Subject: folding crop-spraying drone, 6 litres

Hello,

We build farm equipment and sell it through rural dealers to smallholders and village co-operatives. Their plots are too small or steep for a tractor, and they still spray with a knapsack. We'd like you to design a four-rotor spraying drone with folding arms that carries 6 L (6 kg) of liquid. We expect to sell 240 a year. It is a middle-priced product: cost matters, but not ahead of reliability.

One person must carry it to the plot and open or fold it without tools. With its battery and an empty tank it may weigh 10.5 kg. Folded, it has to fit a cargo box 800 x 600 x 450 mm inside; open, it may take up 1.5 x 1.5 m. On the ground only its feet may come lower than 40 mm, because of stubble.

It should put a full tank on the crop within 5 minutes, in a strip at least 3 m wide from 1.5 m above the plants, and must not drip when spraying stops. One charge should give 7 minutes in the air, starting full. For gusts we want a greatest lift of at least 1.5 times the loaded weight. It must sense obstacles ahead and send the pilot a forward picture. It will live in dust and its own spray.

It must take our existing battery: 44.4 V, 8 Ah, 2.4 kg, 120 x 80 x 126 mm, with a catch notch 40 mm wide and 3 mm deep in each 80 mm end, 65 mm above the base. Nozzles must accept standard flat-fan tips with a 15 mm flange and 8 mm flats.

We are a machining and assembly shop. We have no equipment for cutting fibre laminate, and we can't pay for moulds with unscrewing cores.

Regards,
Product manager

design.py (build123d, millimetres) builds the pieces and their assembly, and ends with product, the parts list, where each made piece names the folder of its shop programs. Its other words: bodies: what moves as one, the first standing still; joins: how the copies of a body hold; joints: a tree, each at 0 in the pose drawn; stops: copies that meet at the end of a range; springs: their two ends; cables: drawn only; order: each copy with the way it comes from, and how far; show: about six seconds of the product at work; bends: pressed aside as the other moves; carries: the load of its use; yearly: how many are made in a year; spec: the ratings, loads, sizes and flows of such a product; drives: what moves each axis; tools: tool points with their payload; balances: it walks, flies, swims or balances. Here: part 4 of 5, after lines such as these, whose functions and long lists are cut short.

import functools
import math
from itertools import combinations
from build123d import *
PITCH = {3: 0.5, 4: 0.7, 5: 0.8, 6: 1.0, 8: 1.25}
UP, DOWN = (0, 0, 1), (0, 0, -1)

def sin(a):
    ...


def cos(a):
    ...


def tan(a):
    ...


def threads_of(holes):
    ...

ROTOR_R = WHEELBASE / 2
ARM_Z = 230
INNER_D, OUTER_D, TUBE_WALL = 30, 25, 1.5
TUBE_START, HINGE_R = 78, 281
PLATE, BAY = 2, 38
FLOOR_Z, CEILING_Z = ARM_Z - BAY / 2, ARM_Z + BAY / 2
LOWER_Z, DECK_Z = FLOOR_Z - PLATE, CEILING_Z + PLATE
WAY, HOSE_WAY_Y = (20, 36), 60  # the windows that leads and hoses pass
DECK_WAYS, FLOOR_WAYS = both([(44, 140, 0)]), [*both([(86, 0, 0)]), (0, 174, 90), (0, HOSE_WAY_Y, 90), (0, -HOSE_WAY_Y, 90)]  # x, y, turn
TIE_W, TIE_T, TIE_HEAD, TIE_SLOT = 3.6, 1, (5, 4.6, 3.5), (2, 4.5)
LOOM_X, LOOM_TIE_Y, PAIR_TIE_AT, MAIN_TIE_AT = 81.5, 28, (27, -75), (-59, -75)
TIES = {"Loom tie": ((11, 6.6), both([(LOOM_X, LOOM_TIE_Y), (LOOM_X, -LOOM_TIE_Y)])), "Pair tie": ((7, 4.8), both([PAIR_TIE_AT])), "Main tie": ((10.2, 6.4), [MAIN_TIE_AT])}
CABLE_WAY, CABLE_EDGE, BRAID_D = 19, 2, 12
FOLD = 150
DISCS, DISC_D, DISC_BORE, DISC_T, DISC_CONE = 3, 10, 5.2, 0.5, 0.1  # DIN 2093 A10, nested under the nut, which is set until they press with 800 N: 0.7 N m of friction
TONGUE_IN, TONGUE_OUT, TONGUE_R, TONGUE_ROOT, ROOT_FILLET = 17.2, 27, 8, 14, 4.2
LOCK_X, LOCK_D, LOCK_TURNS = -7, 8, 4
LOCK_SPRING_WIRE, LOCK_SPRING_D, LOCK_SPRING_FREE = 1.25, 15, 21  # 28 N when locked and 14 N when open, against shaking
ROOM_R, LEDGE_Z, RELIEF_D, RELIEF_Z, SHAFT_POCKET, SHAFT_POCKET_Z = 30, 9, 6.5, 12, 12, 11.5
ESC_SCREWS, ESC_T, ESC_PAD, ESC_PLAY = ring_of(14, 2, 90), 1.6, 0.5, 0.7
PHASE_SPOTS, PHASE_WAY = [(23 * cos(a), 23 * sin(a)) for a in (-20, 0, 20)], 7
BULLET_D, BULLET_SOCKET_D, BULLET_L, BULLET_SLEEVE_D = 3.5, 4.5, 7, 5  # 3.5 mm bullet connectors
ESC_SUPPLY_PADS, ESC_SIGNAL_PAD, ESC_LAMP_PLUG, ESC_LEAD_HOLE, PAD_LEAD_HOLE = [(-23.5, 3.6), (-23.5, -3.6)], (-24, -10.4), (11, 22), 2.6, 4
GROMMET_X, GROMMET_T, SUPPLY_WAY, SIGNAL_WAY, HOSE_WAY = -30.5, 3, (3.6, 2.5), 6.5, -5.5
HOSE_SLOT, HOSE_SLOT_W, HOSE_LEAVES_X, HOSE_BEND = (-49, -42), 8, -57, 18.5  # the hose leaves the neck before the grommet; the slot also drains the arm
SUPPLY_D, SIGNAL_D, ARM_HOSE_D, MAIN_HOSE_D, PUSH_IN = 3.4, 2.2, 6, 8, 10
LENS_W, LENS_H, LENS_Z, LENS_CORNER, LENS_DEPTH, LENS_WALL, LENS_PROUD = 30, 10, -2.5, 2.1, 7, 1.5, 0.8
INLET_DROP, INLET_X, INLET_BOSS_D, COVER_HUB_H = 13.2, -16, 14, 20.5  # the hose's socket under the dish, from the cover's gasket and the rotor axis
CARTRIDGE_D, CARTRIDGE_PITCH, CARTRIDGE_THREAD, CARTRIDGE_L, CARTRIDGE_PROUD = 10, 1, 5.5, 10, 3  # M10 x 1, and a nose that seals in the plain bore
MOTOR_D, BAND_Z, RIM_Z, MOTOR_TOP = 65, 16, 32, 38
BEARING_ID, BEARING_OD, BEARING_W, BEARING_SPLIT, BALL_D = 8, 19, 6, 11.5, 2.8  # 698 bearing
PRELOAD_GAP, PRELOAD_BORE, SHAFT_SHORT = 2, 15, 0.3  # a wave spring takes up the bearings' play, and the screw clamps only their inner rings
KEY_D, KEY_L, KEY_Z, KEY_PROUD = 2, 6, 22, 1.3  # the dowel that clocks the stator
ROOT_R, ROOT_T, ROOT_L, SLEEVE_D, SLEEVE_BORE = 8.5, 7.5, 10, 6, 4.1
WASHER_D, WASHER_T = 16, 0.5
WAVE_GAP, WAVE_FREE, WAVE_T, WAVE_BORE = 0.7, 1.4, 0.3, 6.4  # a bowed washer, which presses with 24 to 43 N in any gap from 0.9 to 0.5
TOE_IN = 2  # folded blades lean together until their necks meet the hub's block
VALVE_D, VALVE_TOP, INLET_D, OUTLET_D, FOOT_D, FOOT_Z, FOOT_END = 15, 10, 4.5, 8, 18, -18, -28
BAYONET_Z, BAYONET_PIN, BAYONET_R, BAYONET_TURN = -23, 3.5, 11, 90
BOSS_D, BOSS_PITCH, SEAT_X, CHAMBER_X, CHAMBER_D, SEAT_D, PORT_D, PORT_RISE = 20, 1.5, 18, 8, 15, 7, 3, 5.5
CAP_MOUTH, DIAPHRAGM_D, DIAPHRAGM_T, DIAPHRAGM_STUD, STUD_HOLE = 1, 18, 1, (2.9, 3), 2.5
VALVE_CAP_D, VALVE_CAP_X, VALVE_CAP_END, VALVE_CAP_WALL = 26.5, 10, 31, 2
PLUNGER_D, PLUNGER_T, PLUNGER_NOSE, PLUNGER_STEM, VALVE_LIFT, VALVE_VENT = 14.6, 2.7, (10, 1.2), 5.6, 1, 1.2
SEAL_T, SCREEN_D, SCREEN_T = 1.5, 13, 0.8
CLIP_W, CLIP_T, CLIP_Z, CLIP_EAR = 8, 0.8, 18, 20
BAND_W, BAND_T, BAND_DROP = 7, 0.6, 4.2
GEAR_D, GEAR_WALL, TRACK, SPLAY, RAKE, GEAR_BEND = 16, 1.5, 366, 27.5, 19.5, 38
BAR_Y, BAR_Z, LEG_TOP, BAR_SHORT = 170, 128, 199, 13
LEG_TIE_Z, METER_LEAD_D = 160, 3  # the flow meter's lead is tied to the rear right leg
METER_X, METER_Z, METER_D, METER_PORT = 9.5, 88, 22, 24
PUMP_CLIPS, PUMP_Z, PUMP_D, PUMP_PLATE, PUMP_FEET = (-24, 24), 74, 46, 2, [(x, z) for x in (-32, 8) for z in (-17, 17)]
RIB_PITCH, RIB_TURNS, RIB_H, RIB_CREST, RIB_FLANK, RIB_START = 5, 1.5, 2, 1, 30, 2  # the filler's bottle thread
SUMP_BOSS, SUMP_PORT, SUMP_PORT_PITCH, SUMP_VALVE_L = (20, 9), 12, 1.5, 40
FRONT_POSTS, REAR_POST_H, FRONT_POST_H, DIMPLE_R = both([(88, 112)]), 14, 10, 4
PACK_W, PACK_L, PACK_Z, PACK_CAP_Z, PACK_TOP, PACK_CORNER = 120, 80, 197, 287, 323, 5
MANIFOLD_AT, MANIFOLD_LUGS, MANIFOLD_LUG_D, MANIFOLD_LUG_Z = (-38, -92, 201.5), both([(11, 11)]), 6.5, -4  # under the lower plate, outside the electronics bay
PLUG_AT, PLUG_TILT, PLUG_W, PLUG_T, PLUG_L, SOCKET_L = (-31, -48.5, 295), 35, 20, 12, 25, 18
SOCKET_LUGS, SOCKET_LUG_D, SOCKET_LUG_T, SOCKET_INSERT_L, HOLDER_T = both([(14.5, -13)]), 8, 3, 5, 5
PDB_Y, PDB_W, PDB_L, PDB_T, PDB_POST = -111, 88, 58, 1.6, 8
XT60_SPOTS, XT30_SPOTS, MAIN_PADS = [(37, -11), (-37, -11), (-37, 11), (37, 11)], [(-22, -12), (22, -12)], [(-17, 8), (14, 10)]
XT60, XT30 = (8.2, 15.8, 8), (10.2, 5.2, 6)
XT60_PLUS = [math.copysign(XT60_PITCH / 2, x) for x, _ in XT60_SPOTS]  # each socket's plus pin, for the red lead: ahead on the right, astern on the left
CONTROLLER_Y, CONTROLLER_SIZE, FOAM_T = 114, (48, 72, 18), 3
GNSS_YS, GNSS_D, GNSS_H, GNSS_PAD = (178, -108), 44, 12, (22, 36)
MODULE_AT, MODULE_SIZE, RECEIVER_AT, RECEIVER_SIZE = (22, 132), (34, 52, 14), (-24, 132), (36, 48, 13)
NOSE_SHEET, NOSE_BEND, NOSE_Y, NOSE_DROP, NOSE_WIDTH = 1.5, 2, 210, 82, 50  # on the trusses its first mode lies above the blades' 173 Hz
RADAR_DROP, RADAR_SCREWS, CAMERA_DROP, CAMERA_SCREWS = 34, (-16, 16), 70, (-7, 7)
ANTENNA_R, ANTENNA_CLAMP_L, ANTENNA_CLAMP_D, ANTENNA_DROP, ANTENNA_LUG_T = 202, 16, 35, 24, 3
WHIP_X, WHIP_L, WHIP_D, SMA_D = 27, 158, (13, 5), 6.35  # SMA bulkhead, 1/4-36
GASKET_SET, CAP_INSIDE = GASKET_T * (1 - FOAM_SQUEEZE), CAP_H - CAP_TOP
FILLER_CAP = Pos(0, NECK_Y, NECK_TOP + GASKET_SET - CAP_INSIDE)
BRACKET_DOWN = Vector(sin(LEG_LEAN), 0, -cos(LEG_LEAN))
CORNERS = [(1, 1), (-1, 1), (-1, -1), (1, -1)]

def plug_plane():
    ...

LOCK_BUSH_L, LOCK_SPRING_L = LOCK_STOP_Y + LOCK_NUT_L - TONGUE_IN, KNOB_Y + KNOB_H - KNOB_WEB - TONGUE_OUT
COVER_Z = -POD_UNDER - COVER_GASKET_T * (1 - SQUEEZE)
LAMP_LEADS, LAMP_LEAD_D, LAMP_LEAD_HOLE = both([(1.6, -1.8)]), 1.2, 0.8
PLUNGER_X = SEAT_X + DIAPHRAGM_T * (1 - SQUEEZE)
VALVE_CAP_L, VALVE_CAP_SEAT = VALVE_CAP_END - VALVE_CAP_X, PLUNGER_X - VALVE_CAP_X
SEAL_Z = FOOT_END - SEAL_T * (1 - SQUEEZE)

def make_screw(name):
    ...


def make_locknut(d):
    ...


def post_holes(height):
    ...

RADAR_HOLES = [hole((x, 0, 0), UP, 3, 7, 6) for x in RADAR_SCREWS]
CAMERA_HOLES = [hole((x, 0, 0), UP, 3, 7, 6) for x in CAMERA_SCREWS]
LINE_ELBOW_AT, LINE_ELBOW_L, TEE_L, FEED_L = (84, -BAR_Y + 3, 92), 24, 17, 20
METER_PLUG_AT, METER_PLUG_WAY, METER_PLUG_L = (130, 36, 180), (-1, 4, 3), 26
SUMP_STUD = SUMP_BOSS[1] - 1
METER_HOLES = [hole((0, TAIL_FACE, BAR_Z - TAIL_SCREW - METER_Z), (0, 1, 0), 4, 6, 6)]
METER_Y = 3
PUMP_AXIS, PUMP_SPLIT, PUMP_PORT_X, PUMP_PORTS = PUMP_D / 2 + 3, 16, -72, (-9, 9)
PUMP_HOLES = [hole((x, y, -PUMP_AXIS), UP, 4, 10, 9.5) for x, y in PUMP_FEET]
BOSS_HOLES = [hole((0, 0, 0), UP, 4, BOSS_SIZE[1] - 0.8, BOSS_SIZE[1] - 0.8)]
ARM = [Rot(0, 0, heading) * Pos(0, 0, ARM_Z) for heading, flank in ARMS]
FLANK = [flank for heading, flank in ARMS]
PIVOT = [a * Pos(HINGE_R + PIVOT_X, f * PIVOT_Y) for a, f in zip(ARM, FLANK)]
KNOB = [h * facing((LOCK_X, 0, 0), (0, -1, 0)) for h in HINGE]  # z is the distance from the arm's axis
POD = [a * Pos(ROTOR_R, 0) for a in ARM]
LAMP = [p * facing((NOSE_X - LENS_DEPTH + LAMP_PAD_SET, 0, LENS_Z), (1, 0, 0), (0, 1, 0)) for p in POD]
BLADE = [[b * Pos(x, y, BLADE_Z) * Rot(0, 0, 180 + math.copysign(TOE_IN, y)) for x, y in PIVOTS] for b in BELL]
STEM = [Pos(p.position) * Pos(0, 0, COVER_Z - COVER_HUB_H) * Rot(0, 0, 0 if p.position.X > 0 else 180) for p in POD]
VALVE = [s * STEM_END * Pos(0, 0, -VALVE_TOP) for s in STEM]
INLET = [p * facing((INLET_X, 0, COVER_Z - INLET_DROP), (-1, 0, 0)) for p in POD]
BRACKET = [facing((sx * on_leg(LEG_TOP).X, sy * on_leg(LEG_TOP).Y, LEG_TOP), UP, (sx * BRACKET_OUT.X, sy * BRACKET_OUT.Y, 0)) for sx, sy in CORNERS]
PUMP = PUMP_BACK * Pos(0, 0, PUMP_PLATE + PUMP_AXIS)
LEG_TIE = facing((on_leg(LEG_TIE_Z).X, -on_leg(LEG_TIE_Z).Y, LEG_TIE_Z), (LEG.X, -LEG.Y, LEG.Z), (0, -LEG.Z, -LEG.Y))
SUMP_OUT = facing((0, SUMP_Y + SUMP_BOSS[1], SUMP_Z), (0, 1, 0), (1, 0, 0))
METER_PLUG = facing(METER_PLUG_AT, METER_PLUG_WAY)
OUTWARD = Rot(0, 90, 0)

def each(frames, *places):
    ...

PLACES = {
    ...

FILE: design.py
    "Clockwise blade": [*BLADE[1], *BLADE[3]],
    # nozzles
    "Stem hose": STEM,
    "Ear clamp": [Pos(s.position) * Pos(0, 0, -BAND_DROP) * Rot(0, 0, 90) for s in STEM],
    "Hose clip": each(VALVE, Pos(0, 0, CLIP_Z)),
    "Valve body": VALVE,
    "Diaphragm": each(VALVE, Pos(PLUNGER_X - DIAPHRAGM_T, 0) * OUTWARD),
    "Plunger": each(VALVE, Pos(PLUNGER_X, 0) * OUTWARD),
    "Valve spring": each(VALVE, Pos(PLUNGER_X + PLUNGER_T, 0) * OUTWARD),
    "Valve cap": each(VALVE, Pos(VALVE_CAP_X, 0) * OUTWARD),
    "Tip screen": each(VALVE, Pos(0, 0, FOOT_END + SCREEN_T)),
    "Tip seal": each(VALVE, Pos(0, 0, SEAL_Z)),
    "Spray tip": each(VALVE, Pos(0, 0, SEAL_Z)),
    "Nozzle cap": VALVE,
}

SCREWS = {
    "Pinch screw": "ISO4762 M3x10", "Key screw": "ISO7380 M3x6", "Floor screw": "ISO7380 M3x8", "Deck screw": "ISO7380 M3x8", "Post screw": "ISO7380 M3x6",
    "Canopy screw": "ISO7380 M3x6", "Guide screw": "TAPPING 2.9x9.5", "Board post screw": "ISO7380 M3x5", "Board screw": "ISO7380 M3x5", "Nose screw": "ISO7380 M3x10",
    "Sensor screw": "ISO7380 M3x6", "Antenna screw": "ISO7380 M3x5", "Bracket screw": "ISO7380 M4x12", "Leg bolt": "ISO7380 M4x30", "Tee bolt": "ISO7380 M3x30",
    "Tank screw": "ISO7380 M4x25", "Meter screw": "ISO7380 M4x12", "Pump screw": "ISO7380 M4x10", "Clip bolt": "ISO7380 M4x16", "Fork lug screw": "ISO7380 M3x10",
    "Fork side screw": "ISO7380 M3x4", "Knuckle lug screw": "ISO7380 M3x10", "Knuckle side screw": "ISO7380 M3x4", "Neck screw": "ISO4762 M3x10",
    "Controller screw": "ISO7380 M3x6", "Cover screw": "ISO7380 M3x8", "Motor screw": "ISO7380 M3x8", "Shaft screw": "ISO7380 M5x8", "Hub screw": "ISO7380 M3x20",
    "Centre screw": "ISO7380 M4x12", "Hub side screw": "ISO7380 M3x5", "Blade screw": "ISO7380 M4x16", "Pod key screw": "ISO7380 M3x4",
    "Knob screw": "ISO7380 M4x6", "Socket screw": "ISO7380 M3x8", "Fitting screw": "ISO7380 M3x16",
}
NUTS = {"Nose nut": 3, "Leg nut": 4, "Tee nut": 3, "Clip nut": 4, "Pivot nut": 5}


def copies(name, piece=None):
    piece = piece or (make_screw(SCREWS[name]) if name in SCREWS else make_locknut(NUTS[name]))
    return [place * piece for place in PLACES[name]]


# ================================================================ what the pieces are
BLACK, BLUE, PLASTIC, TANK_WHITE = "#1c1c1e anodised", "#1467b8 anodised", "#1e1e20 plastic", "#e9e8de plastic"
ALUMINIUM, STAINLESS, NYLON = "aluminium 6061-T6", "stainless steel 303", "PA6-GF30"
CARBON = ALUMINIUM
MADE = {
    "Lower plate": (CARBON, BLACK), "Upper plate": (CARBON, BLACK), "Root clamp": (ALUMINIUM, BLACK), "Canopy": ("ABS", "#0f6cab paint"),
    "Battery guide": ("PA12", PLASTIC), "Battery pad": ("foam", "black rubber"), "Controller pad": ("foam", "black rubber"), "Distribution board": ("FR4", PLASTIC),
    "Nose bracket": ("aluminium 5052-H32", BLACK), "Antenna clamp": ("PA12", PLASTIC), "Skid": (ALUMINIUM, BLACK), "Leg bracket": (ALUMINIUM, BLACK),
    "Crossbar": (ALUMINIUM, BLACK), "Left tee": (NYLON, PLASTIC), "Right tee": (NYLON, PLASTIC), "Tank": ("HDPE", TANK_WHITE), "Strainer": ("PA12", PLASTIC),
    "Cap gasket": ("foam", "black rubber"), "Filler cap": ("PP", "#f6f6f3 plastic"), "Bar clip": (ALUMINIUM, BLACK), "Pump plate": ("aluminium 5052-H32", BLACK),
    "Hinge fork": (ALUMINIUM, BLACK), "Hinge knuckle": (ALUMINIUM, BLACK), "Pivot pin": (STAINLESS, "blackened steel"), "Pivot bush": ("phosphor bronze", "bronze"),
    "Lock screw": (STAINLESS, "stainless steel"), "Lock seat": ("phosphor bronze", "bronze"),
    "Pod": (ALUMINIUM, BLUE), "Heat pad": ("silicone", "grey rubber"), "Speed controller": ("FR4", "green plastic"), "Lamp board": ("FR4", "white plastic"),
    "Grommet": ("rubber EPDM", "black rubber"), "Lens": ("PC", "clear"), "Pod cover": (NYLON, PLASTIC), "Cover gasket": ("rubber EPDM", "black rubber"),
    "Lamp pad": ("foam", "black rubber"), "Motor base": (ALUMINIUM, "aluminium"), "Bearing spacer": (STAINLESS, "stainless steel"),
    "Shaft": (STAINLESS, "stainless steel"), "Bell": (ALUMINIUM, "#17629a anodised"), "Hub": (ALUMINIUM, BLACK), "Hub plate": (ALUMINIUM, BLACK),
    "Blade sleeve": (STAINLESS, "stainless steel"),
    "Anticlockwise blade": (NYLON, "#38383a plastic"), "Clockwise blade": (NYLON, "#38383a plastic"),
    "Lock bush": ("phosphor bronze", "bronze"), "Knob": (NYLON, PLASTIC), "Ear sleeve": (STAINLESS, "stainless steel"), "Nose truss": (ALUMINIUM, BLACK), "Antenna pad": ("foam", "black rubber"),
}
BATTERY = "smart lithium battery 12S 44.4 V 8000 mAh with protection board and thermistor"
MAIN_PLUG, ARM_PLUG, SERVICE_PLUG = "anti-spark power connector pair 60 V 90 A, 120 A in bursts, with four signal pins and fixing lugs", "XT60 connector pair 60 A", "XT30 connector pair 30 A"
MOTOR = "frameless brushless outrunner motor 24N28P 170 rpm/V 44 V 1200 W with 3.5 mm bullet pins"
PUMP_UNIT = "brushless motor 44 V 45 W with controller and diaphragm pump head 3.5 L/min 3.5 bar"
ELBOW = "push-in elbow for 8 mm hose"
HOLDER = "nozzle holder 10 bar with anti-drip valve 0.7 bar and bayonet cap, barb for 12 mm hose"
BLADE_WASHER = f"PTFE shim washer {SLEEVE_D + 0.2:g} x {WASHER_D} x {WASHER_T}"


def thread(male, d, pitch, start, end):
    return {"male": male, "d": d, "pitch": pitch, "from": start, "to": end}


def unit(name, finish, material, grams, threads=None):
    return {"bought": name, "finish": finish, "material": material, "grams": grams, **({"threads": threads} if threads else {})}


BOUGHT = {
    **{name: {"bought": size, "finish": "stainless steel", "material": "stainless steel 304"} for name, size in SCREWS.items()},
    **{name: {"bought": f"ISO10511 M{d}", "finish": "stainless steel", "material": "stainless steel 304"} for name, d in NUTS.items()},
    "Socket screw": {"bought": SCREWS["Socket screw"], "finish": "blackened steel", "material": "stainless steel 304"},
    "Shaft washer": {"bought": "ISO7089 M5", "finish": "stainless steel", "material": "stainless steel 304"},
    "Lower blade washer": unit(BLADE_WASHER, PLASTIC, "PTFE", 0.2),
    "Upper blade washer": unit(BLADE_WASHER, PLASTIC, "PTFE", 0.2),
    "Blade spring": {**unit(f"curved spring washer {WAVE_BORE} x {WASHER_D} x {WAVE_T}, {WAVE_FREE} free", "stainless steel", "stainless spring steel 301", 0.4), "flexible": True},
    "Pivot spring": unit(f"disc spring DIN 2093 {DISC_D} x {DISC_BORE} x {DISC_T}", "blackened steel", "stainless spring steel 301", 0.2),
    "Preload washer": unit(f"wave spring for {BEARING_OD} mm bearings, 3 free and 50 N at {PRELOAD_GAP}", "stainless steel", "stainless spring steel 301", 0.2),
    "Stator key": {"bought": f"ISO2338 {KEY_D}x{KEY_L}", "finish": "stainless steel", "material": "stainless steel 304"},
    "Inner tube": unit(f"roll-wrapped carbon tube {INNER_D} x {TUBE_WALL}, ground, cut and drilled", PLASTIC, "carbon fibre", 40),
    "Outer tube": unit(f"roll-wrapped carbon tube {OUTER_D} x {TUBE_WALL}, ground, cut and drilled", PLASTIC, "carbon fibre", 30),
    "Lock spring": unit(f"compression spring {LOCK_SPRING_WIRE} x {LOCK_SPRING_D} x {LOCK_SPRING_FREE}, 3 active coils, ground, 2.7 N/mm", "blackened steel", "stainless spring steel 301", 2),
    "Antenna insert": {"bought": "INSERT M3x3"},
    "Socket insert": {"bought": f"INSERT M3x{SOCKET_INSERT_L}"},
    "Fitting nut": {"bought": "CLINCH M3", "finish": "stainless steel", "material": "stainless steel 304"},
    **{name: unit(f"edge trim for {PLATE} mm sheet, {length} long", "black rubber", "rubber EPDM", length / 100) for name, length in (("Way trim", 102), ("Plug window trim", 174), ("Well trim", 470))},
    **{name: {**unit(f"cable tie {TIE_W} x 100", PLASTIC, "PA6", 0.3), "flexible": True} for name in (*TIES, "Leg tie")},
    "Phase seal": unit(f"top-hat grommet for a {BULLET_SLEEVE_D} mm lead in a {PHASE_WAY} mm hole", "black rubber", "silicone", 0.2),
    "Inlet cartridge": unit(f"screw-in cartridge M{CARTRIDGE_D}x{CARTRIDGE_PITCH} 10 bar with its seals and a push-in socket for {ARM_HOSE_D} mm hose", PLASTIC, "acetal (POM)", 1,
                            [thread(True, CARTRIDGE_D, CARTRIDGE_PITCH, (0, 0, 0), (0, 0, -CARTRIDGE_THREAD))]),
    "Bearing outer ring": {"bought": "BEARING 698"},  # sealed, with C3 clearance
    "Bearing inner ring": {"bought": "BEARING 698"},
    "Frame spacer": unit(f"hexagon spacer M3 x {BAY}", "aluminium", "aluminium", 2.4, threads_of(post_holes(BAY))),
    "Front post": unit(f"hexagon spacer M3 x {FRONT_POST_H}", "aluminium", "aluminium", 0.5, threads_of(post_holes(FRONT_POST_H))),
    "Board post": unit(f"hexagon spacer M3 x {PDB_POST}", "aluminium", "aluminium", 0.4, threads_of(post_holes(PDB_POST))),
    "Rear post": unit(f"hexagon spacer M3 x {REAR_POST_H} with stud", "stainless steel", "stainless steel 304", 3,
                      [*threads_of(post_holes(REAR_POST_H)[1:]), thread(True, 3, PITCH[3], (0, 0, 0), (0, 0, -8))]),
    "Battery case": unit(BATTERY, "#1d7f7c plastic", "plastic", 1800),
    "Battery top": unit(BATTERY, "#e4e4ea plastic", "plastic", 600),
    "Power plug": unit(MAIN_PLUG, PLASTIC, "PA6", 14),
    "Power socket": unit(MAIN_PLUG, PLASTIC, "PA6", 12),
    "Arm socket": unit(ARM_PLUG, "yellow plastic", "PA6", 3.5),
    "Arm plug": unit(ARM_PLUG, "yellow plastic", "PA6", 3.5),
    "Arm fuse": unit("surface-mount fuse 40 A 60 V DC", "white plastic", "plastic", 0.3),
    "Service socket": unit(SERVICE_PLUG, "yellow plastic", "PA6", 1),
    "Service plug": unit(SERVICE_PLUG, "yellow plastic", "PA6", 1),
    "Power module": unit("power module 60 V in, 5 V 5 A and 12 V 2 A out, fused", BLACK, "aluminium", 45),
    "Receiver": unit("radio receiver with video link 12 V 3 W", PLASTIC, "plastic", 40),
    "Flight controller": unit("flight controller 5 V 5 W with three inertial units and two barometers", "aluminium", "aluminium", 90),
    "Satellite antenna": unit("satellite receiver with compass 5 V 0.5 W", PLASTIC, "plastic", 35),
    "Heading antenna": unit("satellite receiver for heading by two antennas, without compass, 5 V 0.5 W", PLASTIC, "plastic", 35),  # no compass could work over the distribution board
    "Phase socket": unit("bullet connector socket 3.5 mm 45 A", "brass", "brass", 0.4),
    "Radar": unit("millimetre-wave obstacle radar 12 V 2 W", PLASTIC, "plastic", 80, threads_of(RADAR_HOLES)),
    "Camera": unit("video camera 12 V 1.5 W", PLASTIC, "plastic", 22, threads_of(CAMERA_HOLES)),
    "Antenna": unit("2.4 GHz whip antenna on SMA bulkhead", PLASTIC, "plastic", 18, [thread(True, SMA_D, 0.706, (0, 0, 0), (-10, 0, 0))]),
    "Antenna nut": unit("SMA nut 1/4-36", "stainless steel", "stainless steel 304", 0.4, [thread(False, SMA_D, 0.706, (0, 0, 0), (0, 0, 2))]),
    "Tank boss": unit("spin-weld boss with blind brass insert M4", TANK_WHITE, "HDPE", 3, threads_of(BOSS_HOLES)),
    "Saddle washer": unit(f"saddle washer M4 for {GEAR_D} mm tube", PLASTIC, "PA6", 0.4),
    "Sump boss": unit("spin-weld port M12x1.5", TANK_WHITE, "HDPE", 2, [thread(False, SUMP_PORT, SUMP_PORT_PITCH, (0, 0, SUMP_BOSS[1]), (0, 0, 0))]),
    "Sump valve": unit("push-in ball valve M12x1.5 with sealing ring, for 8 mm hose", PLASTIC, "acetal (POM)", 16, [thread(True, SUMP_PORT, SUMP_PORT_PITCH, (0, 0, 0), (0, 0, -SUMP_STUD))]),
    "Breather grommet": unit("top-hat grommet for a 7 mm stem in a 10 mm hole", "black rubber", "rubber EPDM", 0.5),
    "Breather elbow": unit("push-in elbow with barbed stem, for 6 mm hose", PLASTIC, "acetal (POM)", 4),
    "Breather valve": unit("air admittance valve for 6 mm hose", PLASTIC, "acetal (POM)", 6),
    "Line elbow": unit(ELBOW, PLASTIC, "acetal (POM)", 10),
    "Elbow collar": unit(ELBOW, "#1c3f9c plastic", "acetal (POM)", 1),
    "Hose grip": unit("self-adhesive cable clamp 8 mm", PLASTIC, "PA6", 0.5),
    "Rear manifold": unit("push-in reducing cross with fixing lugs, one 8 mm hose in and three 6 mm hoses out", PLASTIC, "acetal (POM)", 12),
    "Front tee": unit("push-in tee with fixing lugs, for 6 mm hose", PLASTIC, "acetal (POM)", 8),
    "Flow meter": unit("turbine flow meter 5 V 0.3 to 6 L/min, push-in ports for 8 mm hose", PLASTIC, "acetal (POM)", 28, threads_of(METER_HOLES)),
    "Meter plug": unit("waterproof inline connector pair, 3 pins", PLASTIC, "PA6", 5),
    "Pump body": unit(PUMP_UNIT, PLASTIC, "plastic", 220, threads_of(PUMP_HOLES)),
    "Pump rotor": unit(PUMP_UNIT, BLACK, "aluminium", 70),
    "Stator": unit(MOTOR, "copper", "electrical steel and copper", 150),
    "Magnet ring": unit(MOTOR, "#e6e6e6 paint", "steel", 56),
    "Stem hose": unit("reinforced spray hose 12 x 20, 10 bar", "black rubber", "rubber EPDM", 7),
    "Hose clip": {**unit("spring band hose clip 20 mm", "blackened steel", "stainless spring steel 301", 4), "flexible": True},
    "Ear clamp": {**unit("ear hose clamp 20 mm", "blackened steel", "stainless steel 304", 2), "flexible": True},
    "Valve body": unit(HOLDER, PLASTIC, "PP", 7.5, [thread(True, BOSS_D, BOSS_PITCH, (SEAT_X, 0, 0), (CHAMBER_X + 1, 0, 0))]),
    "Valve cap": unit(HOLDER, PLASTIC, "PP", 5, [thread(False, BOSS_D, BOSS_PITCH, (0, 0, CAP_MOUTH), (0, 0, VALVE_CAP_SEAT))]),
    "Diaphragm": unit(HOLDER, "black rubber", "rubber FKM", 0.5),
    "Plunger": unit(HOLDER, "white plastic", "acetal (POM)", 0.6),
    "Valve spring": unit(HOLDER, "stainless steel", "stainless steel 304", 0.3),
    "Tip seal": unit(HOLDER, "black rubber", "rubber EPDM", 0.3),
    "Nozzle cap": unit(HOLDER, "#168a4c plastic", "PP", 5),
    "Spray tip": unit("flat fan spray tip 110-015", "#c8683c plastic", "acetal (POM)", 1.5),
    "Tip screen": unit("tip strainer 50 mesh", "blue plastic", "PP", 0.4),
}
PIECES = {**{name: {"folder": name.lower().replace(" ", "_"), "material": material, "finish": finish} for name, (material, finish) in MADE.items()}, **BOUGHT}


# ================================================================ what moves, what is joined, and in which order
ARM_NAMES = ["front right", "front left", "rear left", "rear right"]
OUTER_ARM = ["Hinge knuckle", "Pivot bush", "Lock bush", "Lock spring", "Knuckle lug screw", "Knuckle side screw", "Outer tube", "Pod", "Neck screw", "Pod key screw", "Grommet", "Heat pad",
             "Speed controller", "Phase socket", "Phase seal", "Controller screw", "Lamp pad", "Lamp board", "Lens", "Cover gasket", "Pod cover", "Inlet cartridge", "Cover screw", "Motor base",
             "Motor screw", "Stator key", "Stator", "Bearing outer ring", "Preload washer", "Stem hose", "Ear clamp", "Hose clip", "Valve body", "Valve spring", "Valve cap", "Tip screen",
             "Tip seal", "Spray tip", "Nozzle cap"]
ROTOR = ["Bearing inner ring", "Bearing spacer", "Shaft", "Shaft washer", "Shaft screw", "Bell", "Magnet ring", "Hub", "Hub plate", "Hub screw", "Centre screw", "Hub side screw",
         "Blade screw", "Blade sleeve", "Blade spring", "Lower blade washer", "Upper blade washer"]


def every(name):
    return [f"{name}-{n + 1}" for n in range(len(PLACES[name]))]


def share(name, k, among=4):
    """The copies of a piece that belong to arm or corner k."""
    count = len(PLACES[name]) // among
    return every(name)[k * count:(k + 1) * count]


def one(name, k):
    return share(name, k)[0]


def blades(k):
    return share("Anticlockwise blade" if FLANK[k] < 0 else "Clockwise blade", k // 2, 2)


def place_of(copy):
    name, _, number = copy.rpartition("-")
    return PLACES[name][int(number) - 1]


def xyz(vector):
    return [round(v, 5) + 0 for v in Vector(vector)]


def point(frame, *local):
    return xyz((frame * Pos(*local)).position)


def way(frame, *local):
    return xyz((frame * Pos(*local)).position - frame.position)


def put(these, side=UP, travel=40):
    return {"put": these if isinstance(these, list) else [these], "from": xyz(side), "travel": travel}


def driven(these, travel=35):
    """Steps for screws, nuts and the like, each along its own axis."""
    sides = {}
    for copy in these:
        sides.setdefault(tuple(way(place_of(copy), 0, 0, 1)), []).append(copy)
    return [put(group, side, travel) for side, group in sides.items()]


def built(name, first, steps, side, travel):
    """A group that is built aside on its first piece or unit, then fitted."""
    return [{"group": name, "steps": [{"put": first if isinstance(first, list) else [first]}, *steps]}, put("@" + name, side, travel)]


def screwed_on(name, cap, steps):
    group, fitting_step = built(name, cap, steps, way(place_of(cap), 0, 0, 1), CAP_INSIDE)
    return [group, {**fitting_step, "lead": RIB_PITCH, "at": point(place_of(cap), 0, 0, 0)}]


BODIES = {"frame": ["Lower plate-1"], "filler cap": ["Filler cap-1", "Cap gasket-1"], "pump rotor": ["Pump rotor-1"]}
JOINTS = [{"name": "pump", "type": "hinge", "on": "frame", "moves": "pump rotor", "at": point(PUMP, 0, 0, 0), "axis": [1, 0, 0]},
          {"name": "filler cap", "type": "screw", "on": "frame", "moves": "filler cap", "at": point(FILLER_CAP, 0, 0, 0), "axis": UP, "pitch": RIB_PITCH, "range": [0, 900], "comes_out": True}]
DRIVES = [{"joint": "pump", "by": ["Pump body-1", "Pump rotor-1"], "rated": 0.12, "peak": 0.25, "speed": 18000}]
STOPS, SPRINGS, BENDS = [], [], []
FLOOR_TRIMS, DECK_TRIMS = every("Way trim")[:len(FLOOR_WAYS)], [*every("Way trim")[len(FLOOR_WAYS):], *every("Plug window trim"), "Well trim-1"]
DECK_TIES = [c for name in TIES for c in every(name)]
TAPED = {"Battery pad": "Battery guide-1", "Power module": "Lower plate-1", "Receiver": "Lower plate-1", "Controller pad": "Upper plate-1", "Flight controller": "Controller pad-1",
         "Satellite antenna": "Upper plate-1", "Antenna pad": "Upper plate-1", "Heading antenna": "Antenna pad-1", "Hose grip": "Leg bracket-3"}
JOINS = [*[[c, base, "glue"] for piece, base in TAPED.items() for c in every(piece)],  # double-sided tape, which can be cut to change a unit
         ["Battery case-1", "Battery guide-1", "snap"],
         ["Battery top-1", "Battery case-1", "glue"],  # the pack is sold sealed, as one unit
         *[[c, "Lower plate-1", "press"] for c in (*FLOOR_TRIMS, *every("Fitting nut"))], *[[c, "Upper plate-1", "press"] for c in DECK_TRIMS],
         *[[c, "Upper plate-1", "tie"] for c in DECK_TIES], ["Leg tie-1", "Skid-1", "tie"],
         *[[c, "Battery guide-1", "press"] for c in every("Socket insert")],
         *[[c, "Distribution board-1", "solder"] for c in every("Arm socket") + every("Service socket") + every("Arm fuse")],
         *[[c, "Tank-1", "weld"] for c in every("Tank boss") + every("Sump boss")],
         *[[c, "Skid-1" if sx > 0 else "Skid-2", "glue"] for c, (sx, sy) in zip(every("Leg bracket"), CORNERS)],
         *[[c, f"Antenna clamp-{n // 2 + 1}", "press"] for n, c in enumerate(every("Antenna insert"))],  # set in hot, so that the knurl melts in
         ["Breather grommet-1", "Tank-1", "press"], ["Breather elbow-1", "Breather grommet-1", "press"],
         ["Strainer-1", "Tank-1", "rests"], ["Cap gasket-1", "Filler cap-1", "press"],
         *[[c, "Crossbar-1" if n else "Crossbar-2", "clamp"] for n, c in enumerate(every("Bar clip"))]]
for k, name in enumerate(ARM_NAMES):
    arm, rotor, knob, valve = (f"{name} {body}" for body in ("arm", "rotor", "knob", "valve"))
    members = {arm: OUTER_ARM, rotor: ROTOR, knob: ["Knob", "Lock screw", "Knob screw"],
               valve: ["Plunger", "Diaphragm"]}  # only the diaphragm's middle lifts, its rim stays clamped
    BODIES |= {body: [c for piece in pieces for c in share(piece, k)] for body, pieces in members.items()}
    lock = [one("Lock screw", k), one("Lock seat", k)]
    JOINTS += [{"name": f"{name} fold", "type": "hinge", "on": "frame", "moves": arm, "at": point(PIVOT[k], 0, 0, 0), "axis": [0, 0, FLANK[k]], "range": [0, FOLD],
                "after": {f"{name} lock": 360 * LOCK_TURNS}, "holds_by": lock},
               {"name": f"{name} lock", "type": "screw", "on": arm, "moves": knob, "at": point(KNOB[k], 0, 0, 0), "axis": way(KNOB[k], 0, 0, 1), "pitch": PITCH[LOCK_D],
                "range": [0, 360 * LOCK_TURNS]},
               {"name": rotor, "type": "hinge", "on": arm, "moves": rotor, "at": point(POD[k], 0, 0, MOTOR_TOP), "axis": [0, 0, -FLANK[k]]},
               {"name": valve, "type": "slide", "on": arm, "moves": valve, "at": point(VALVE[k], PLUNGER_X, 0, 0), "axis": way(VALVE[k], 1, 0, 0), "range": [0, VALVE_LIFT], "holds_by": "load"}]
    STOPS += [{"joint": valve, "at": 0, "between": [one("Diaphragm", k), one("Valve body", k)]}, {"joint": valve, "at": VALVE_LIFT, "between": [one("Plunger", k), one("Valve cap", k)]}]
    SPRINGS.append({"copy": one("Valve spring", k), "from": [valve, point(VALVE[k], PLUNGER_X + PLUNGER_T, 0, 0)], "to": [arm, point(VALVE[k], VALVE_CAP_END - VALVE_CAP_WALL, 0, 0)]})
    SPRINGS.append({"copy": one("Lock spring", k), "from": [arm, point(KNOB[k], 0, 0, TONGUE_OUT)], "to": [knob, point(KNOB[k], 0, 0, TONGUE_OUT + LOCK_SPRING_L)]})
    BENDS.append([one("Diaphragm", k), one("Valve cap", k)])
    STOPS += [{"joint": f"{name} lock", "at": 0, "between": lock}, {"joint": f"{name} lock", "at": 360 * LOCK_TURNS, "between": [one("Lock screw", k), one("Lock bush", k)]}]
    STOPS += [{"joint": f"{name} fold", "at": at, "between": [one("Hinge knuckle", k), one("Hinge fork", k)]} for at in (0, FOLD)]
    DRIVES.append({"joint": rotor, "by": [one("Stator", k), one("Magnet ring", k)], "rated": 1.2, "peak": 2, "speed": 31200})
    for n, (blade, washer) in enumerate(zip(blades(k), share("Upper blade washer", k))):
        joint = f"{name} blade {n + 1}"
        BODIES[joint] = [blade]
        JOINTS.append({"name": joint, "type": "hinge", "on": rotor, "moves": joint, "at": point(BLADE[k][n], 0, 0, 0), "axis": [0, 0, 2 * n - 1],
                       "range": [0, 180 + 2 * TOE_IN], "holds_by": [washer, blade]})
        STOPS += [{"joint": joint, "at": at, "between": [blade, one("Hub", k)]} for at in (0, 180 + 2 * TOE_IN)]
    pairs = [("Inner tube", "Root clamp", "clamp"), ("Inner tube", "Hinge fork", "clamp"), ("Outer tube", "Hinge knuckle", "clamp"), ("Outer tube", "Pod", "clamp"),
             ("Hinge knuckle", "Pivot bush", "press"), ("Hinge fork", "Lock seat", "press"), ("Knob", "Lock screw", "press"), ("Motor base", "Stator", "glue"), ("Motor base", "Stator key", "press"),
             ("Bell", "Shaft", "press"), ("Bell", "Magnet ring", "glue"), ("Shaft", "Bearing inner ring", "press"), ("Pod", "Lens", "glue"), ("Pod", "Grommet", "press"),
             ("Stem hose", "Pod cover", "press"), ("Stem hose", "Valve body", "press"), ("Stem hose", "Ear clamp", "clamp"), ("Stem hose", "Hose clip", "clamp"),
             ("Speed controller", "Phase socket", "solder"), ("Hinge knuckle", "Lock bush", "press"), ("Hinge fork", "Ear sleeve", "press"),
             ("Pod", "Phase seal", "press")]
    JOINS.append([one("Motor base", k), one("Bearing outer ring", k), "press"])
    JOINS += [[one(a, k), c, how] for a, b, how in pairs for c in share(b, k)]
    locked = [("Shaft", "Shaft screw"), ("Shaft", "Centre screw"), ("Bell", "Hub screw"), ("Hub", "Blade screw"), ("Hub", "Hub side screw"), ("Motor base", "Motor screw"),
              ("Lock screw", "Knob screw")]
    JOINS += [[one(a, k), c, "glue"] for a, b in locked for c in share(b, k)]  # threadlocker, which every other screw in metal without a locknut has too


def arm_steps(k):
    out, n = way(ARM[k], 1, 0, 0), lambda name: one(name, k)
    along, hand = way(VALVE[k], 0, 0, -1), way(KNOB[k], 0, 0, 1)
    pair = lambda m: [share("Bearing outer ring", k)[m], share("Bearing inner ring", k)[m]]
    antenna = built(f"antenna {k + 1}", f"Antenna clamp-{k - 1}", [*driven(share("Antenna insert", k - 2, 2), 6), put(f"Antenna-{k - 1}", out, 20), *driven([f"Antenna nut-{k - 1}"], 12)],
                    out, 100) if k > 1 else []
    hinge = [*driven(share("Pivot bush", k), 12), put(n("Lock bush"), -Vector(hand), 22), put(n("Lock screw"), -Vector(hand), 26), put(n("Lock spring"), hand, 16), put(n("Knob"), hand, 14),
             *driven([n("Knob screw")], 10), *built(f"fork {k + 1}", n("Hinge fork"), driven([n("Lock seat"), n("Ear sleeve")], 10), -Vector(hand), 45), *driven([n("Pivot pin")], 45),
             *[step for disc in share("Pivot spring", k) for step in driven([disc], 12)], *driven([n("Pivot nut")], 12)]
    bell = built(f"bell {k + 1}", n("Bell"), [put(n("Shaft"), DOWN, 25), put(n("Magnet ring"), DOWN, 15)], UP, 25)
    motor = built(f"motor {k + 1}", n("Motor base"), [put(pair(0), DOWN, 20), *driven([n("Stator key")], 8), put(n("Stator"), UP, 35), *bell, put(n("Bearing spacer"), DOWN, 15),
                                                      put(pair(1), DOWN, 10), put(n("Shaft washer"), DOWN, 5), *driven([n("Shaft screw")], 12)], UP, 20)
    controller = built(f"controller {k + 1}", n("Speed controller"), [put(share("Phase socket", k), DOWN, 10)], DOWN, 30)
    cover = built(f"cover {k + 1}", n("Pod cover"), [*driven([n("Inlet cartridge")], 20), put(n("Cover gasket"), UP, 8)], DOWN, 25)
    tip, onto_pins = built(f"tip {k + 1}", n("Nozzle cap"), [put(n(piece), -Vector(along), 30) for piece in ("Spray tip", "Tip seal", "Tip screen")], along, 15)
    bayonet = {**onto_pins, "turn": {"at": point(VALVE[k], 0, 0, 0), "axis": way(VALVE[k], 0, 0, 1), "angle": BAYONET_TURN}}
    valve = built(f"valve {k + 1}", [n(piece) for piece in ("Valve body", "Diaphragm", "Plunger", "Valve spring", "Valve cap")], [tip, bayonet], along, 20)
    nozzle = built(f"nozzle {k + 1}", n("Stem hose"), [put(n("Ear clamp"), UP, 12), put(n("Hose clip"), along, 20), *valve], DOWN, 20)
    pod = [put(n("Grommet"), -Vector(out), 60), *[put(seal, UP, 8) for seal in share("Phase seal", k)], put(n("Preload washer"), UP, 8), *motor, *driven(share("Motor screw", k)),
           *[put(n(piece), out, 12) for piece in ("Lamp pad", "Lamp board", "Lens")], put(n("Heat pad"), DOWN, 30), *controller, *driven(share("Controller screw", k)), *cover,
           *driven(share("Cover screw", k), 12), *nozzle]
    return [put(n("Inner tube"), out, 60), *driven([n("Key screw"), *share("Pinch screw", k)], 15), *antenna, *(driven(share("Antenna screw", k - 2, 2), 8) if antenna else []),
            *built(f"hinge {k + 1}", n("Hinge knuckle"), hinge, out, 45), *driven(share("Fork side screw", k) + share("Fork lug screw", k), 14), put(n("Outer tube"), out, 50),
            *driven(share("Knuckle side screw", k) + share("Knuckle lug screw", k), 14), *built(f"pod {k + 1}", n("Pod"), pod, out, 45), *driven([n("Pod key screw")], 8),
            *driven(share("Neck screw", k), 22)]


def propeller_steps(k):
    stack = [*driven(share("Hub side screw", k), 8), *[put(share(piece, k), UP, 15) for piece in ("Blade sleeve", "Blade spring", "Lower blade washer")]]
    return [*built(f"propeller {k + 1}", one("Hub", k), [*stack, *[put(blade, UP, 25) for blade in blades(k)[::FLANK[k]]], put(share("Upper blade washer", k), UP, 15),
                                                         put(one("Hub plate", k), UP, 15), *driven(share("Blade screw", k), 20)], UP, 20),
            *driven([*share("Hub screw", k), one("Centre screw", k)], 25)]  # the side screws are tightened last, with the blades swung open


def skid_steps(n, corners):
    brackets = [put(one("Leg bracket", k), -Vector(way(BRACKET[k], *BRACKET_DOWN)), 30) for k in corners]
    bolts = driven([one(piece, k) for piece in ("Leg bolt", "Leg nut") for k in corners])
    return built(f"skid {n}", f"Skid-{n}", [*brackets, *bolts], DOWN, 30)


NOSEWARD, TAILWARD = (0, 1, 0), (0, -1, 0)
ORDER = [
    {"put": ["Lower plate-1"]}, put(every("Fitting nut"), UP, 5), put(FLOOR_TRIMS, UP, 8), put(every("Root clamp") + every("Frame spacer") + every("Nose truss")), *driven(every("Floor screw"), 12),
    *built("guide", "Battery guide-1", driven(every("Socket insert"), 8), UP, 40), *driven(every("Guide screw"), 12),
    put(every("Battery pad"), UP, 110), put(every("Board post")), *driven(every("Board post screw"), 10),
    *built("board", "Distribution board-1", [put(every("Arm socket") + every("Service socket") + every("Arm fuse"), UP, 10)], UP, 40), *driven(every("Board screw")),
    put(["Power module-1", "Receiver-1"]),
    *built("nose", "Nose bracket-1", [put(["Radar-1", "Camera-1"], NOSEWARD, 10), *driven(every("Sensor screw"), 10)], DOWN, 20), *driven(every("Nose screw"), 15), *driven(every("Nose nut"), 12),
    *skid_steps(1, (0, 3)), *skid_steps(2, (1, 2)), *driven(every("Bracket screw"), 20),
    *[step for k in range(4) for step in arm_steps(k)],
    put(["Rear manifold-1", "Front tee-1"], DOWN, 25), *driven(every("Fitting screw"), 20),  # the hoses are pushed home and tried under pressure while the underside is open
    *built("tank", "Tank-1", [put(every("Tank boss"), DOWN, 15), put("Sump boss-1", NOSEWARD, 15), put("Sump valve-1", NOSEWARD, 12), put("Breather grommet-1", UP, 10),
                              put("Breather elbow-1", UP, 12)], DOWN, 260),
    *built("rear bar", "Crossbar-2", [put("Bar clip-1", (1, 0, 0), 130), put("Flow meter-1", DOWN, 30), *driven(["Meter screw-1"], 15), put(every("Saddle washer")[2:], UP, 8)], DOWN, 130),
    *built("front bar", "Crossbar-1", [put("Bar clip-2", (-1, 0, 0), 110), put("Bar clip-3", (1, 0, 0), 110),
                                       *built("pump", "Pump plate-1", [put(["Pump body-1", "Pump rotor-1"], NOSEWARD, 10), *driven(every("Pump screw"), 14)], NOSEWARD, 15),
                                       *driven(every("Clip bolt"), 20), *driven(every("Clip nut"), 12), put(every("Saddle washer")[:2], UP, 8)], DOWN, 130),
    *driven(every("Tank screw"), 30), *driven(every("Left tee"), 13), *driven(every("Right tee"), 13), *driven(every("Tee bolt"), 35), *driven(every("Tee nut"), 9),
    put(["Line elbow-1", "Elbow collar-1"], TAILWARD, 40), put(["Meter plug-1", "Breather valve-1"], (1, 0, 0), 20), *driven(["Hose grip-1"], 8), {"put": ["Leg tie-1"], "in_place": "tied"},
    *built("deck", "Upper plate-1", [put(DECK_TRIMS, UP, 8), put(every("Front post"), UP, 10), *driven(every("Post screw"), 10)], UP, 60), *driven(every("Deck screw"), 12),
    put(every("Rear post"), UP, 15),
    put(every("Arm plug") + every("Service plug"), UP, 35),  # their leads are fed up through the deck's windows, and plugged in through its rear pair
    put("Power socket-1", TAILWARD, 15), *driven(every("Socket screw"), 12),  # soldered to the board and tested on the bench, it comes up through the left one
    put(["Controller pad-1", "Antenna pad-1"]), put(["Flight controller-1", "Satellite antenna-1", "Heading antenna-1"]), {"put": DECK_TIES, "in_place": "tied"},
    put("Canopy-1", UP, 130), *driven(every("Canopy screw"), 20), put("Strainer-1", UP, 60), *screwed_on("cap", "Filler cap-1", [put("Cap gasket-1", DOWN, 20)]),
    *[step for k in range(4) for step in propeller_steps(k)],
    put(["Battery case-1", "Battery top-1"], UP, 130), *driven(["Power plug-1"], 20),
]

OPEN_BLADES = {f"{name} blade {n}": 90 + TOE_IN for name in ARM_NAMES for n in (1, 2)}
UNLOCKED = {f"{name} lock": 360 * LOCK_TURNS for name in ARM_NAMES}
# For transport the front arms fold in first, and the rear arms lie outside them.
FOLDS = [{"move": {f"{name} fold": angle for name in pair}, "seconds": 0.6} for pair, angle in ((ARM_NAMES[:2], FOLD), (ARM_NAMES[2:], 120), (ARM_NAMES[2:], 0), (ARM_NAMES[:2], 0))]


def spinning(seconds, rotors, pump=0):
    """The pump's pressure lifts the valves."""
    valves = {f"{name} valve": VALVE_LIFT if pump else 0 for name in ARM_NAMES}
    return {"move": {**{f"{name} rotor": rotors for name in ARM_NAMES}, **valves, "pump": pump}, "seconds": seconds, "steady": True}


SHOW = [{"move": UNLOCKED, "seconds": 0.4}, *FOLDS, {"move": dict.fromkeys(UNLOCKED, 0), "seconds": 0.4},
        {"move": OPEN_BLADES, "seconds": 0.8}, {"light": True, "seconds": 0.3}, spinning(1, 720), spinning(0.25, 900, 180), spinning(1.75, 2160, 1440)]


# ================================================================ leads and hoses
def lead(d, finish, corners, arm=None):
    """A lead through its corners, each rounded as widely as its legs allow. Past the hinge it belongs to the arm."""
    corners = [Vector(c) for c in corners]
    legs = [b - a for a, b in zip(corners, corners[1:])]
    turns = [0, *[tan(a.get_angle(b) / 2) for a, b in zip(legs, legs[1:])], 0]
    stations = [(corners[0], legs[0])]
    for n in range(1, len(legs)):
        radius = min(20 * d, *[0.98 * legs[m].length / (turns[m] + turns[m + 1] + 1e-9) for m in (n - 1, n)])
        before, after = legs[n - 1].normalized(), legs[n].normalized()
        start, end = corners[n] - before * radius * turns[n], corners[n] + after * radius * turns[n]
        if (start - stations[-1][0]).length > d:
            stations.append((start, before))
        if turns[n] > 0.2:
            stations.append((corners[n] + (after - before).normalized() * radius * (math.hypot(1, turns[n]) - 1), before + after))
        if min((end - stations[-1][0]).length, (end - corners[-1]).length) > d:
            stations.append((end, after))
    stations.append((corners[-1], legs[-1]))
    body = lambda p: f"{ARM_NAMES[arm]} arm" if arm is not None and math.hypot(p.X, p.Y) > HINGE_R else "frame"
    return {"d": d, "finish": finish, "through": [[body(p), xyz(p), xyz(t.normalized())] for p, t in stations]}


RED, DARK, HOSE = "#c4161c plastic", "black rubber", "#eef0f0 plastic"
DECK_RUN, PLUG_TOP, ESC_UNDER = DECK_Z + 4, FLOOR_Z + PDB_POST + PDB_T + 2 * XT60[2], LEDGE_Z - ESC_PAD - ESC_T
CONTROLLER_REAR, CONTROLLER_FRONT, CONTROLLER_Z = CONTROLLER_Y - CONTROLLER_SIZE[1] / 2, CONTROLLER_Y + CONTROLLER_SIZE[1] / 2, DECK_Z + FOAM_T + 6
COILS, COIL_TURNS, COIL_LEAD = [(96, 250, 8.8), (330, 466, 7.6)], 2, 15  # start, end and radius in each tube
BRAID_WAY = {SUPPLY_D: (2.9, 1.5), SIGNAL_D: (0, 3.6), ARM_HOSE_D: (0, -2.4)}  # places in the braided sleeve between the coils
LANES = {"service": (-3.6, 1.9), "inner": (0, 1.9), "outer": (3.5, 1.9), "data": (-1.8, 4.9), "signal": (1.8, 4.7)}  # places in a flank's ties, across and above the deck


def flank_run(lane):
    """From the tail to the nose, through the two ties of the right flank."""
    across, up = LANES[lane]
    return [(LOOM_X + across, y, DECK_Z + up) for y in (-LOOM_TIE_Y - 3, LOOM_TIE_Y + 3)]

def sided(sx, *points):
    return [(sx * x, y, z) for x, y, z in points]


def through_arm(k, d, finish, bay, s, z, onward, last_xs=(GROMMET_X - 1.5, GROMMET_X + 3.5)):
    """A line that lies in loose coils in both tubes, which pay out the 50 mm that the fold takes. s, z: its place in the bundle."""
    ends = [point(ARM[k], x, s, z) for x in (TUBE_START - 9, COILS[0][0], *[ROTOR_R + x for x in last_xs])]
    first, last = lead(d, finish, [*bay, *ends[:2]], k), lead(d, finish, [*ends[2:], *onward], k)
    stations, phase, braided = [], math.degrees(math.atan2(z, s)), (math.copysign(BRAID_WAY[d][0], s), BRAID_WAY[d][1])
    for (start, end, r), body, before, after in zip(COILS, ("frame", f"{ARM_NAMES[k]} arm"), ((s, z), braided), (braided, (s, z))):
        rise = (end - start - 2 * COIL_LEAD) / (360 * COIL_TURNS)
        spots = [((start + COIL_LEAD + rise * a, r * cos(phase + a), r * sin(phase + a)), (math.degrees(rise), -r * sin(phase + a), r * cos(phase + a))) for a in range(90, 360 * COIL_TURNS, 90)]
        stations += [[body, point(ARM[k], *p), way(ARM[k], *Vector(t).normalized())] for p, t in [((start, *before), (1, 0, 0)), *spots, ((end, *after), (1, 0, 0))]]
        stations += [[b, point(ARM[k], x, *braided), way(ARM[k], 1, 0, 0)] for b, x in across_hinge(k) if body == "frame"]
    return {**first, "through": [*first["through"], *stations[1:], *last["through"]]}


def across_hinge(k):
    return [("frame", HINGE_R - 4), (f"{ARM_NAMES[k]} arm", HINGE_R + 4)]


def braid(k):
    """A braided sleeve guards the bundle at the fold and makes it one stiff rod, which slides back into the tubes instead of looping between the end faces."""
    spots = [("frame", COILS[0][1]), *across_hinge(k), (f"{ARM_NAMES[k]} arm", COILS[1][0])]
    return {"d": BRAID_D, "finish": DARK, "through": [[body, point(ARM[k], x, 0, 0), way(ARM[k], 1, 0, 0)] for body, x in spots]}


def arm_hose(k):
    """From a fitting under the lower plate up through its window, across to the arm on the other side, and out under the pod's neck into the cover's socket."""
    (x, y, z), turn = MANIFOLD_AT, Rot(0, 0, 180 if k < 2 else 0)
    if k % 2:
        lane = 3.5 - HOSE_WAY_Y
        bay = [(x, y + TEE_L - PUSH_IN, z), (x, lane, z), (-11, lane, z), (14, lane, ARM_Z + HOSE_WAY)]
    else:
        lane = -3.5 - HOSE_WAY_Y
        bay = [(x + TEE_L - PUSH_IN, y, z), (-8, y, z), (52, y - 13, z), (52, lane, z), (11, lane, z), (-14, lane, ARM_Z + HOSE_WAY)]
    port = COVER_Z - INLET_DROP
    slope = math.degrees(math.acos(1 - (HOSE_WAY - port) / 2 / HOSE_BEND))
    knee = HOSE_BEND * tan(slope / 2)
    onward = [point(POD[k], HOSE_LEAVES_X + 2 * HOSE_BEND * sin(slope) - knee, 0, port), point(INLET[k], 0, 0, CARTRIDGE_PROUD - PUSH_IN)]
    return through_arm(k, ARM_HOSE_D, HOSE, [point(turn, *p) for p in bay], 0, HOSE_WAY, onward, (HOSE_LEAVES_X, HOSE_LEAVES_X + knee))


def arm_leads(k):
    """Supply pair, signal lead and hose, from the centre bay to the pod, and the lamp's plugged pair within it. A pod is changed whole, with its leads."""
    sx, sy = CORNERS[k]
    pod = lambda *points: [point(POD[k], *p) for p in points]
    leads = [braid(k)]
    for (x, y), finish in zip(ESC_SUPPLY_PADS, (RED, DARK)):
        s = math.copysign(SUPPLY_WAY[0], y)
        n, px, py = math.copysign(1, y) * sx * sy, abs(XT60_SPOTS[k][0]), PDB_Y + XT60_SPOTS[k][1]
        pin = XT60_PLUS[k] if finish == RED else -XT60_PLUS[k]
        if sy > 0:
            run = flank_run("inner" if n > 0 else "outer")
            lane = run[0][0]
            bay = [(px, py + pin, PLUG_TOP), (px, py + pin, DECK_RUN + 1), (lane, -108 + 2 * n, DECK_RUN), *run, (lane, 61 - 2 * n, DECK_RUN + 3), (10 - n, 59 - 6 * n, DECK_RUN - 1),
                   (28 + 4 * n, 58 + 2 * n, ARM_Z + 3 - n)]
        else:
            lane, tie_y = PAIR_TIE_AT[0] + 1.75 * n, PAIR_TIE_AT[1]
            bay = [(px, py + pin, PLUG_TOP), (px - 10 + 3 * n, py + pin, DECK_RUN - 0.5), (lane, tie_y - 4, DECK_RUN - 1), (lane, -57, DECK_RUN - 0.5), (lane - 2, -52 - 2 * n, ARM_Z + 2)]
        leads.append(through_arm(k, SUPPLY_D, finish, sided(sx, *bay), s, SUPPLY_WAY[1], pod((x, y, ESC_UNDER - 2.5))))
    if sy > 0:
        bay = [(6, CONTROLLER_REAR, CONTROLLER_Z), (6, 48, CONTROLLER_Z), (26, 47, ARM_Z + 9)]
    else:
        run = flank_run("signal")
        bay = [(18, CONTROLLER_REAR, CONTROLLER_Z), (18, 65, CONTROLLER_Z), (run[0][0], 65, CONTROLLER_Z), *run[::-1], (run[0][0], -49, DECK_RUN + 3), (33, -50, DECK_RUN + 6), (33, -47, ARM_Z + 7)]
    leads.append(through_arm(k, SIGNAL_D, DARK, sided(sx, *bay), 0, SIGNAL_WAY, pod((-25.5, -3, -1.5), (-25, -9, -1.5), (*ESC_SIGNAL_PAD, ESC_UNDER))))
    leads.append(arm_hose(k))
    for n, finish, (across, up) in zip((1, -1), (RED, DARK), LAMP_LEADS):
        x, y, z = ESC_LAMP_PLUG[0] + 0.625 * n, ESC_LAMP_PLUG[1], LENS_Z + up
        leads.append(lead(LAMP_LEAD_D, finish, [*pod((x, y, ESC_UNDER - 4), (x, y, z), (22 + n, across, z)), point(LAMP[k], across, up, 0)], k))
    return leads


def aerial_lead(k):
    sx, on = CORNERS[k][0], lambda *p: point(ARM[k], *p)
    flank, face = FLANK[k], RECEIVER_AT[1] - RECEIVER_SIZE[1] / 2
    return lead(2, DARK, [on(ANTENNA_R - 10, 0, -ANTENNA_DROP), on(ANTENNA_R - 24, 0, -ANTENNA_DROP), on(160, 3 * flank, -31), (sx * 108, -84, LOWER_Z - 10), (sx * 86, -40, LOWER_Z - 8), (sx * 86, -8, LOWER_Z - 7),
                          (sx * 86, 8, FLOOR_Z + 4), (sx * 90, 51, FLOOR_Z + 2), (sx * 48, 93, FLOOR_Z + 2), (RECEIVER_AT[0] + 8 * sx, 95, FLOOR_Z + 6), (RECEIVER_AT[0] + 8 * sx, face, FLOOR_Z + 6)])


def battery_loop(n, behind=0):
    """From the pack's far corner, clear of the latch, to its plug."""
    plug = point(plug_plane().location, PLUG_W / 2, 0.7 * behind, 10 - 3.4 * n)
    corners = [(-PACK_W / 2, 30 + 3.4 * n, 295 - behind), (-84, 30 + 3.4 * n, 299 - behind), (-98 - 1.5 * n + behind, 20 + 3.4 * n, 342 + n - behind / 2), (-62, 2 * n + behind, 365 + 3 * n - behind / 2),
               (-18 + n, -26 + 2 * n + behind, 363 + 3 * n - behind / 2), (9 + 3.3 * n, -45 + behind, 332), (2 + 3 * n, PLUG_AT[1] + 0.8 * behind, 303 - 3 * n)]
    return [*corners, plug]


def battery_leads(n, finish):
    """The loop from the pack to its plug, and the pair from the socket to the distribution board."""
    plug = lambda *p: point(plug_plane().location, *p)
    (x, y), lane, turn = MAIN_PADS[n > 0], MAIN_TIE_AT[0] - 2.55 * n, PDB_Y + 1 - 2.7 * n
    return [lead(6.5, finish, battery_loop(n)),
            lead(5, finish, [plug(-4 * n, 0, -SOCKET_L), plug(-4 * n, 0, -SOCKET_L - 31 - 4 * n), (lane, MAIN_TIE_AT[1] + 4, DECK_Z + 3.8), (lane, turn, DECK_Z + 5 + n),
                             (-30, turn + 3, CEILING_Z - 1), (x, PDB_Y + y, CEILING_Z - 8), (x, PDB_Y + y, FLOOR_Z + PDB_POST + PDB_T)])]


def service_lead(n, *onward):
    """Up through a rear window, along the deck on its own side, and down a front window."""
    x, y, top = XT30_SPOTS[n][0], PDB_Y + XT30_SPOTS[n][1], FLOOR_Z + PDB_POST + PDB_T + 2 * XT30[2]
    run = flank_run("service")
    lane = run[0][0]
    return lead(3.6, DARK, [*sided(math.copysign(1, x), (abs(x), y, top), (abs(x), y, DECK_RUN + 9), (lane, -104, DECK_RUN + 7), (lane, -55, DECK_RUN - 2), *run, (lane, 54, DECK_RUN - 2),
                                   (50, 82, DECK_RUN - 1), (44, 112, DECK_RUN)), *onward])


def pump_port(n, out=0):
    return point(PUMP, PUMP_PORT_X - out, PUMP_PORTS[n], 0)


METER_AXIS, METER_FLOOR, ELBOW_FLOOR = -BAR_Y + METER_Y, METER_PORT - PUSH_IN, LINE_ELBOW_L - PUSH_IN
MODULE_FRONT, BAY_RUN = MODULE_AT[1] + MODULE_SIZE[1] / 2, FLOOR_Z + 7
# Rails:
#   44.4 V, 46 A hovering full and 110 A in bursts: battery - 8 AWG pair - anti-spark plug (the isolator) - 10 AWG pair - distribution board.
#     Each rotor: 40 A fuse - XT60 - 14 AWG pair in the arm - speed controller in the pod - three bullet pins - stator.
#       The controller's shunt holds the supply to 27 A and the phases to 36 A, trips at 50 A, and its thermistor derates the bridge.
#     Each lamp: its speed controller's 12 V, through 56 ohms on the controller, so that a short draws 0.21 A of the 0.6 and the rotor runs on.
#     Pump, 1 A: fuse - XT30 - twin lead - the pump's own controller. Power module, 1.5 A: fuse - XT30 - twin lead.
#   5 V, 5 A: power module - flight controller, and from there both satellite receivers and the flow meter.
#   12 V, 2 A: power module - receiver, radar and camera.
# Signals: the flight controller has a lead to each speed controller, the pump, the flow meter, the radar, the receiver and the power socket, whose signal pins bring the
#   pack's current, charge and temperature; its motor stop cuts all drives.
# Liquid: sump - stop valve - pump - elbow - flow meter - reducing cross - tee, both under the lower plate - one unbroken hose through the bay and each arm - the socket
#   under each pod's cover - stem hoses - diaphragm valves - tips.
CABLES = [
    *battery_leads(1, RED), *battery_leads(-1, DARK), *[c for k in range(4) for c in arm_leads(k)], aerial_lead(2), aerial_lead(3),
    lead(2.5, DARK, battery_loop(0, 5)),  # the pack's data lead lies behind its power pair
    lead(3, DARK, [point(plug_plane().location, PLUG_W / 2, 0, -4), (-8, -49, 283), (-8, -62, DECK_RUN + 12), (-48, -64, DECK_RUN + 12), (-LOOM_X + 1.8, -57, DECK_RUN + 10),
                   *sided(-1, *flank_run("data"), (LOOM_X - 1.8, 61, CONTROLLER_Z + 3), (12, 61, CONTROLLER_Z + 5), (12, CONTROLLER_REAR, CONTROLLER_Z + 5))]),
    service_lead(0, (-45, 138, DECK_RUN), (-42, 152, CEILING_Z - 14), (-1, 172, BAY_RUN + 16), (2, 175, LOWER_Z - 15), (8, 199, 174), point(PUMP, -8, PUMP_D / 2, 0)),
    service_lead(1, (48, 130, DECK_RUN), (47, 143, CEILING_Z - 10), (MODULE_AT[0] + 10, 150, FLOOR_Z + MODULE_SIZE[2] + 8), (MODULE_AT[0] + 8, 151, FLOOR_Z + MODULE_SIZE[2])),
    lead(2.5, DARK, [(MODULE_AT[0], MODULE_AT[1] + 8, FLOOR_Z + MODULE_SIZE[2]), (MODULE_AT[0], 140, CEILING_Z - 12), (42, 140, CEILING_Z - 10), (42, 138, CONTROLLER_Z + 2),
                     (CONTROLLER_SIZE[0] / 2, 138, CONTROLLER_Z + 2)]),
    lead(2.5, DARK, [(MODULE_AT[0] - MODULE_SIZE[0] / 2, RECEIVER_AT[1], BAY_RUN), (RECEIVER_AT[0] + RECEIVER_SIZE[0] / 2, RECEIVER_AT[1], BAY_RUN)]),
    lead(2.5, DARK, [(*RECEIVER_AT, FLOOR_Z + RECEIVER_SIZE[2]), (*RECEIVER_AT, CEILING_Z - 12), (-42, 130, CEILING_Z - 10), (-42, 130, CONTROLLER_Z + 2), (-CONTROLLER_SIZE[0] / 2, 130, CONTROLLER_Z + 2)]),
    lead(2.5, DARK, [(0, CONTROLLER_FRONT, DECK_Z + 6), (0, GNSS_YS[0] - GNSS_D / 2, DECK_Z + 6)]),
    lead(2.5, DARK, [(0, CONTROLLER_REAR, CONTROLLER_Z + 4), (0, 61, CONTROLLER_Z + 4), (LOOM_X - 1.8, 61, CONTROLLER_Z + 3), *flank_run("data")[::-1], (LOOM_X - 1.8, -56, DECK_RUN + 1), (0, -62, DECK_RUN + 1),
                     (0, GNSS_YS[1] + GNSS_D / 2, DECK_RUN + FOAM_T)]),
    # nose: pump signal, the radar's signal and supply, and camera
    lead(2, DARK, [(-CONTROLLER_SIZE[0] / 2, 142, CONTROLLER_Z), (-38, 142, CONTROLLER_Z), (-38, 146, CEILING_Z - 10), (-6, 171, BAY_RUN + 10), (-4, 176, LOWER_Z - 14), (2, 198, 174), point(PUMP, -2, PUMP_D / 2, 0)]),
    lead(2.5, DARK, [(CONTROLLER_SIZE[0] / 2, 146, CONTROLLER_Z), (40, 146, CONTROLLER_Z), (40, 151, CEILING_Z - 10), (13, 174, BAY_RUN + 14), (13, 171, LOWER_Z - 16), (46, 172, 191),
                     (54, NOSE_Y + 8, LOWER_Z - RADAR_DROP + 8), (32, NOSE_Y + 8, LOWER_Z - RADAR_DROP + 8)]),
    lead(3, DARK, [(9, MODULE_FRONT, BAY_RUN + 3), (8, 172, BAY_RUN + 3), (8, 174, LOWER_Z - 23), (42, 177, 184), (48, NOSE_Y + 8, LOWER_Z - RADAR_DROP), (32, NOSE_Y + 8, LOWER_Z - RADAR_DROP)]),
    lead(3, DARK, [(-12, RECEIVER_AT[1] + RECEIVER_SIZE[1] / 2, BAY_RUN + 3), (-11, 172, BAY_RUN + 3), (-11, 174, LOWER_Z - 23), (-38, 178, 182), (-38, 197, 172), (-38, NOSE_Y + 7, LOWER_Z - CAMERA_DROP),
                   (-12, NOSE_Y + 7, LOWER_Z - CAMERA_DROP)]),
    # flow meter, up the rear right leg and along the tank's shoulder
    lead(METER_LEAD_D, DARK, [(METER_X + 11, METER_AXIS, METER_Z + 10), (38, -169, 101), (58, -168, 119), (86, -160, 110), (108, -150, 116), *[point(LEG_TIE, 0, -(GEAR_D + METER_LEAD_D) / 2, z) for z in (-9, 5)],
                              (71, -137, 183), (76, -118, 189), (99, -86, 188), (121, -20, 178), point(METER_PLUG, 0, 0, -22), METER_PLUG_AT]),
    lead(METER_LEAD_D, DARK, [point(METER_PLUG, 0, 0, METER_PLUG_L), point(METER_PLUG, 0, 0, METER_PLUG_L + 18), (98, 56, LOWER_Z - 15), (81, 8, LOWER_Z - 12), (81, 8, DECK_Z - 14), (65, 28, DECK_Z - 14),
                              (66, 30, DECK_RUN + 13), (60, 58, DECK_RUN + 15), (56, 92, CONTROLLER_Z + 6), (CONTROLLER_SIZE[0] / 2, 92, CONTROLLER_Z + 6)]),
    # hoses, each pushed home in its sockets
    lead(MAIN_HOSE_D, HOSE, [point(SUMP_OUT, 0, 0, SUMP_VALVE_L - PUSH_IN), point(SUMP_OUT, 0, 0, SUMP_VALVE_L + 32), (114, 138, 64), pump_port(0, 42), pump_port(0, -PUSH_IN)]),
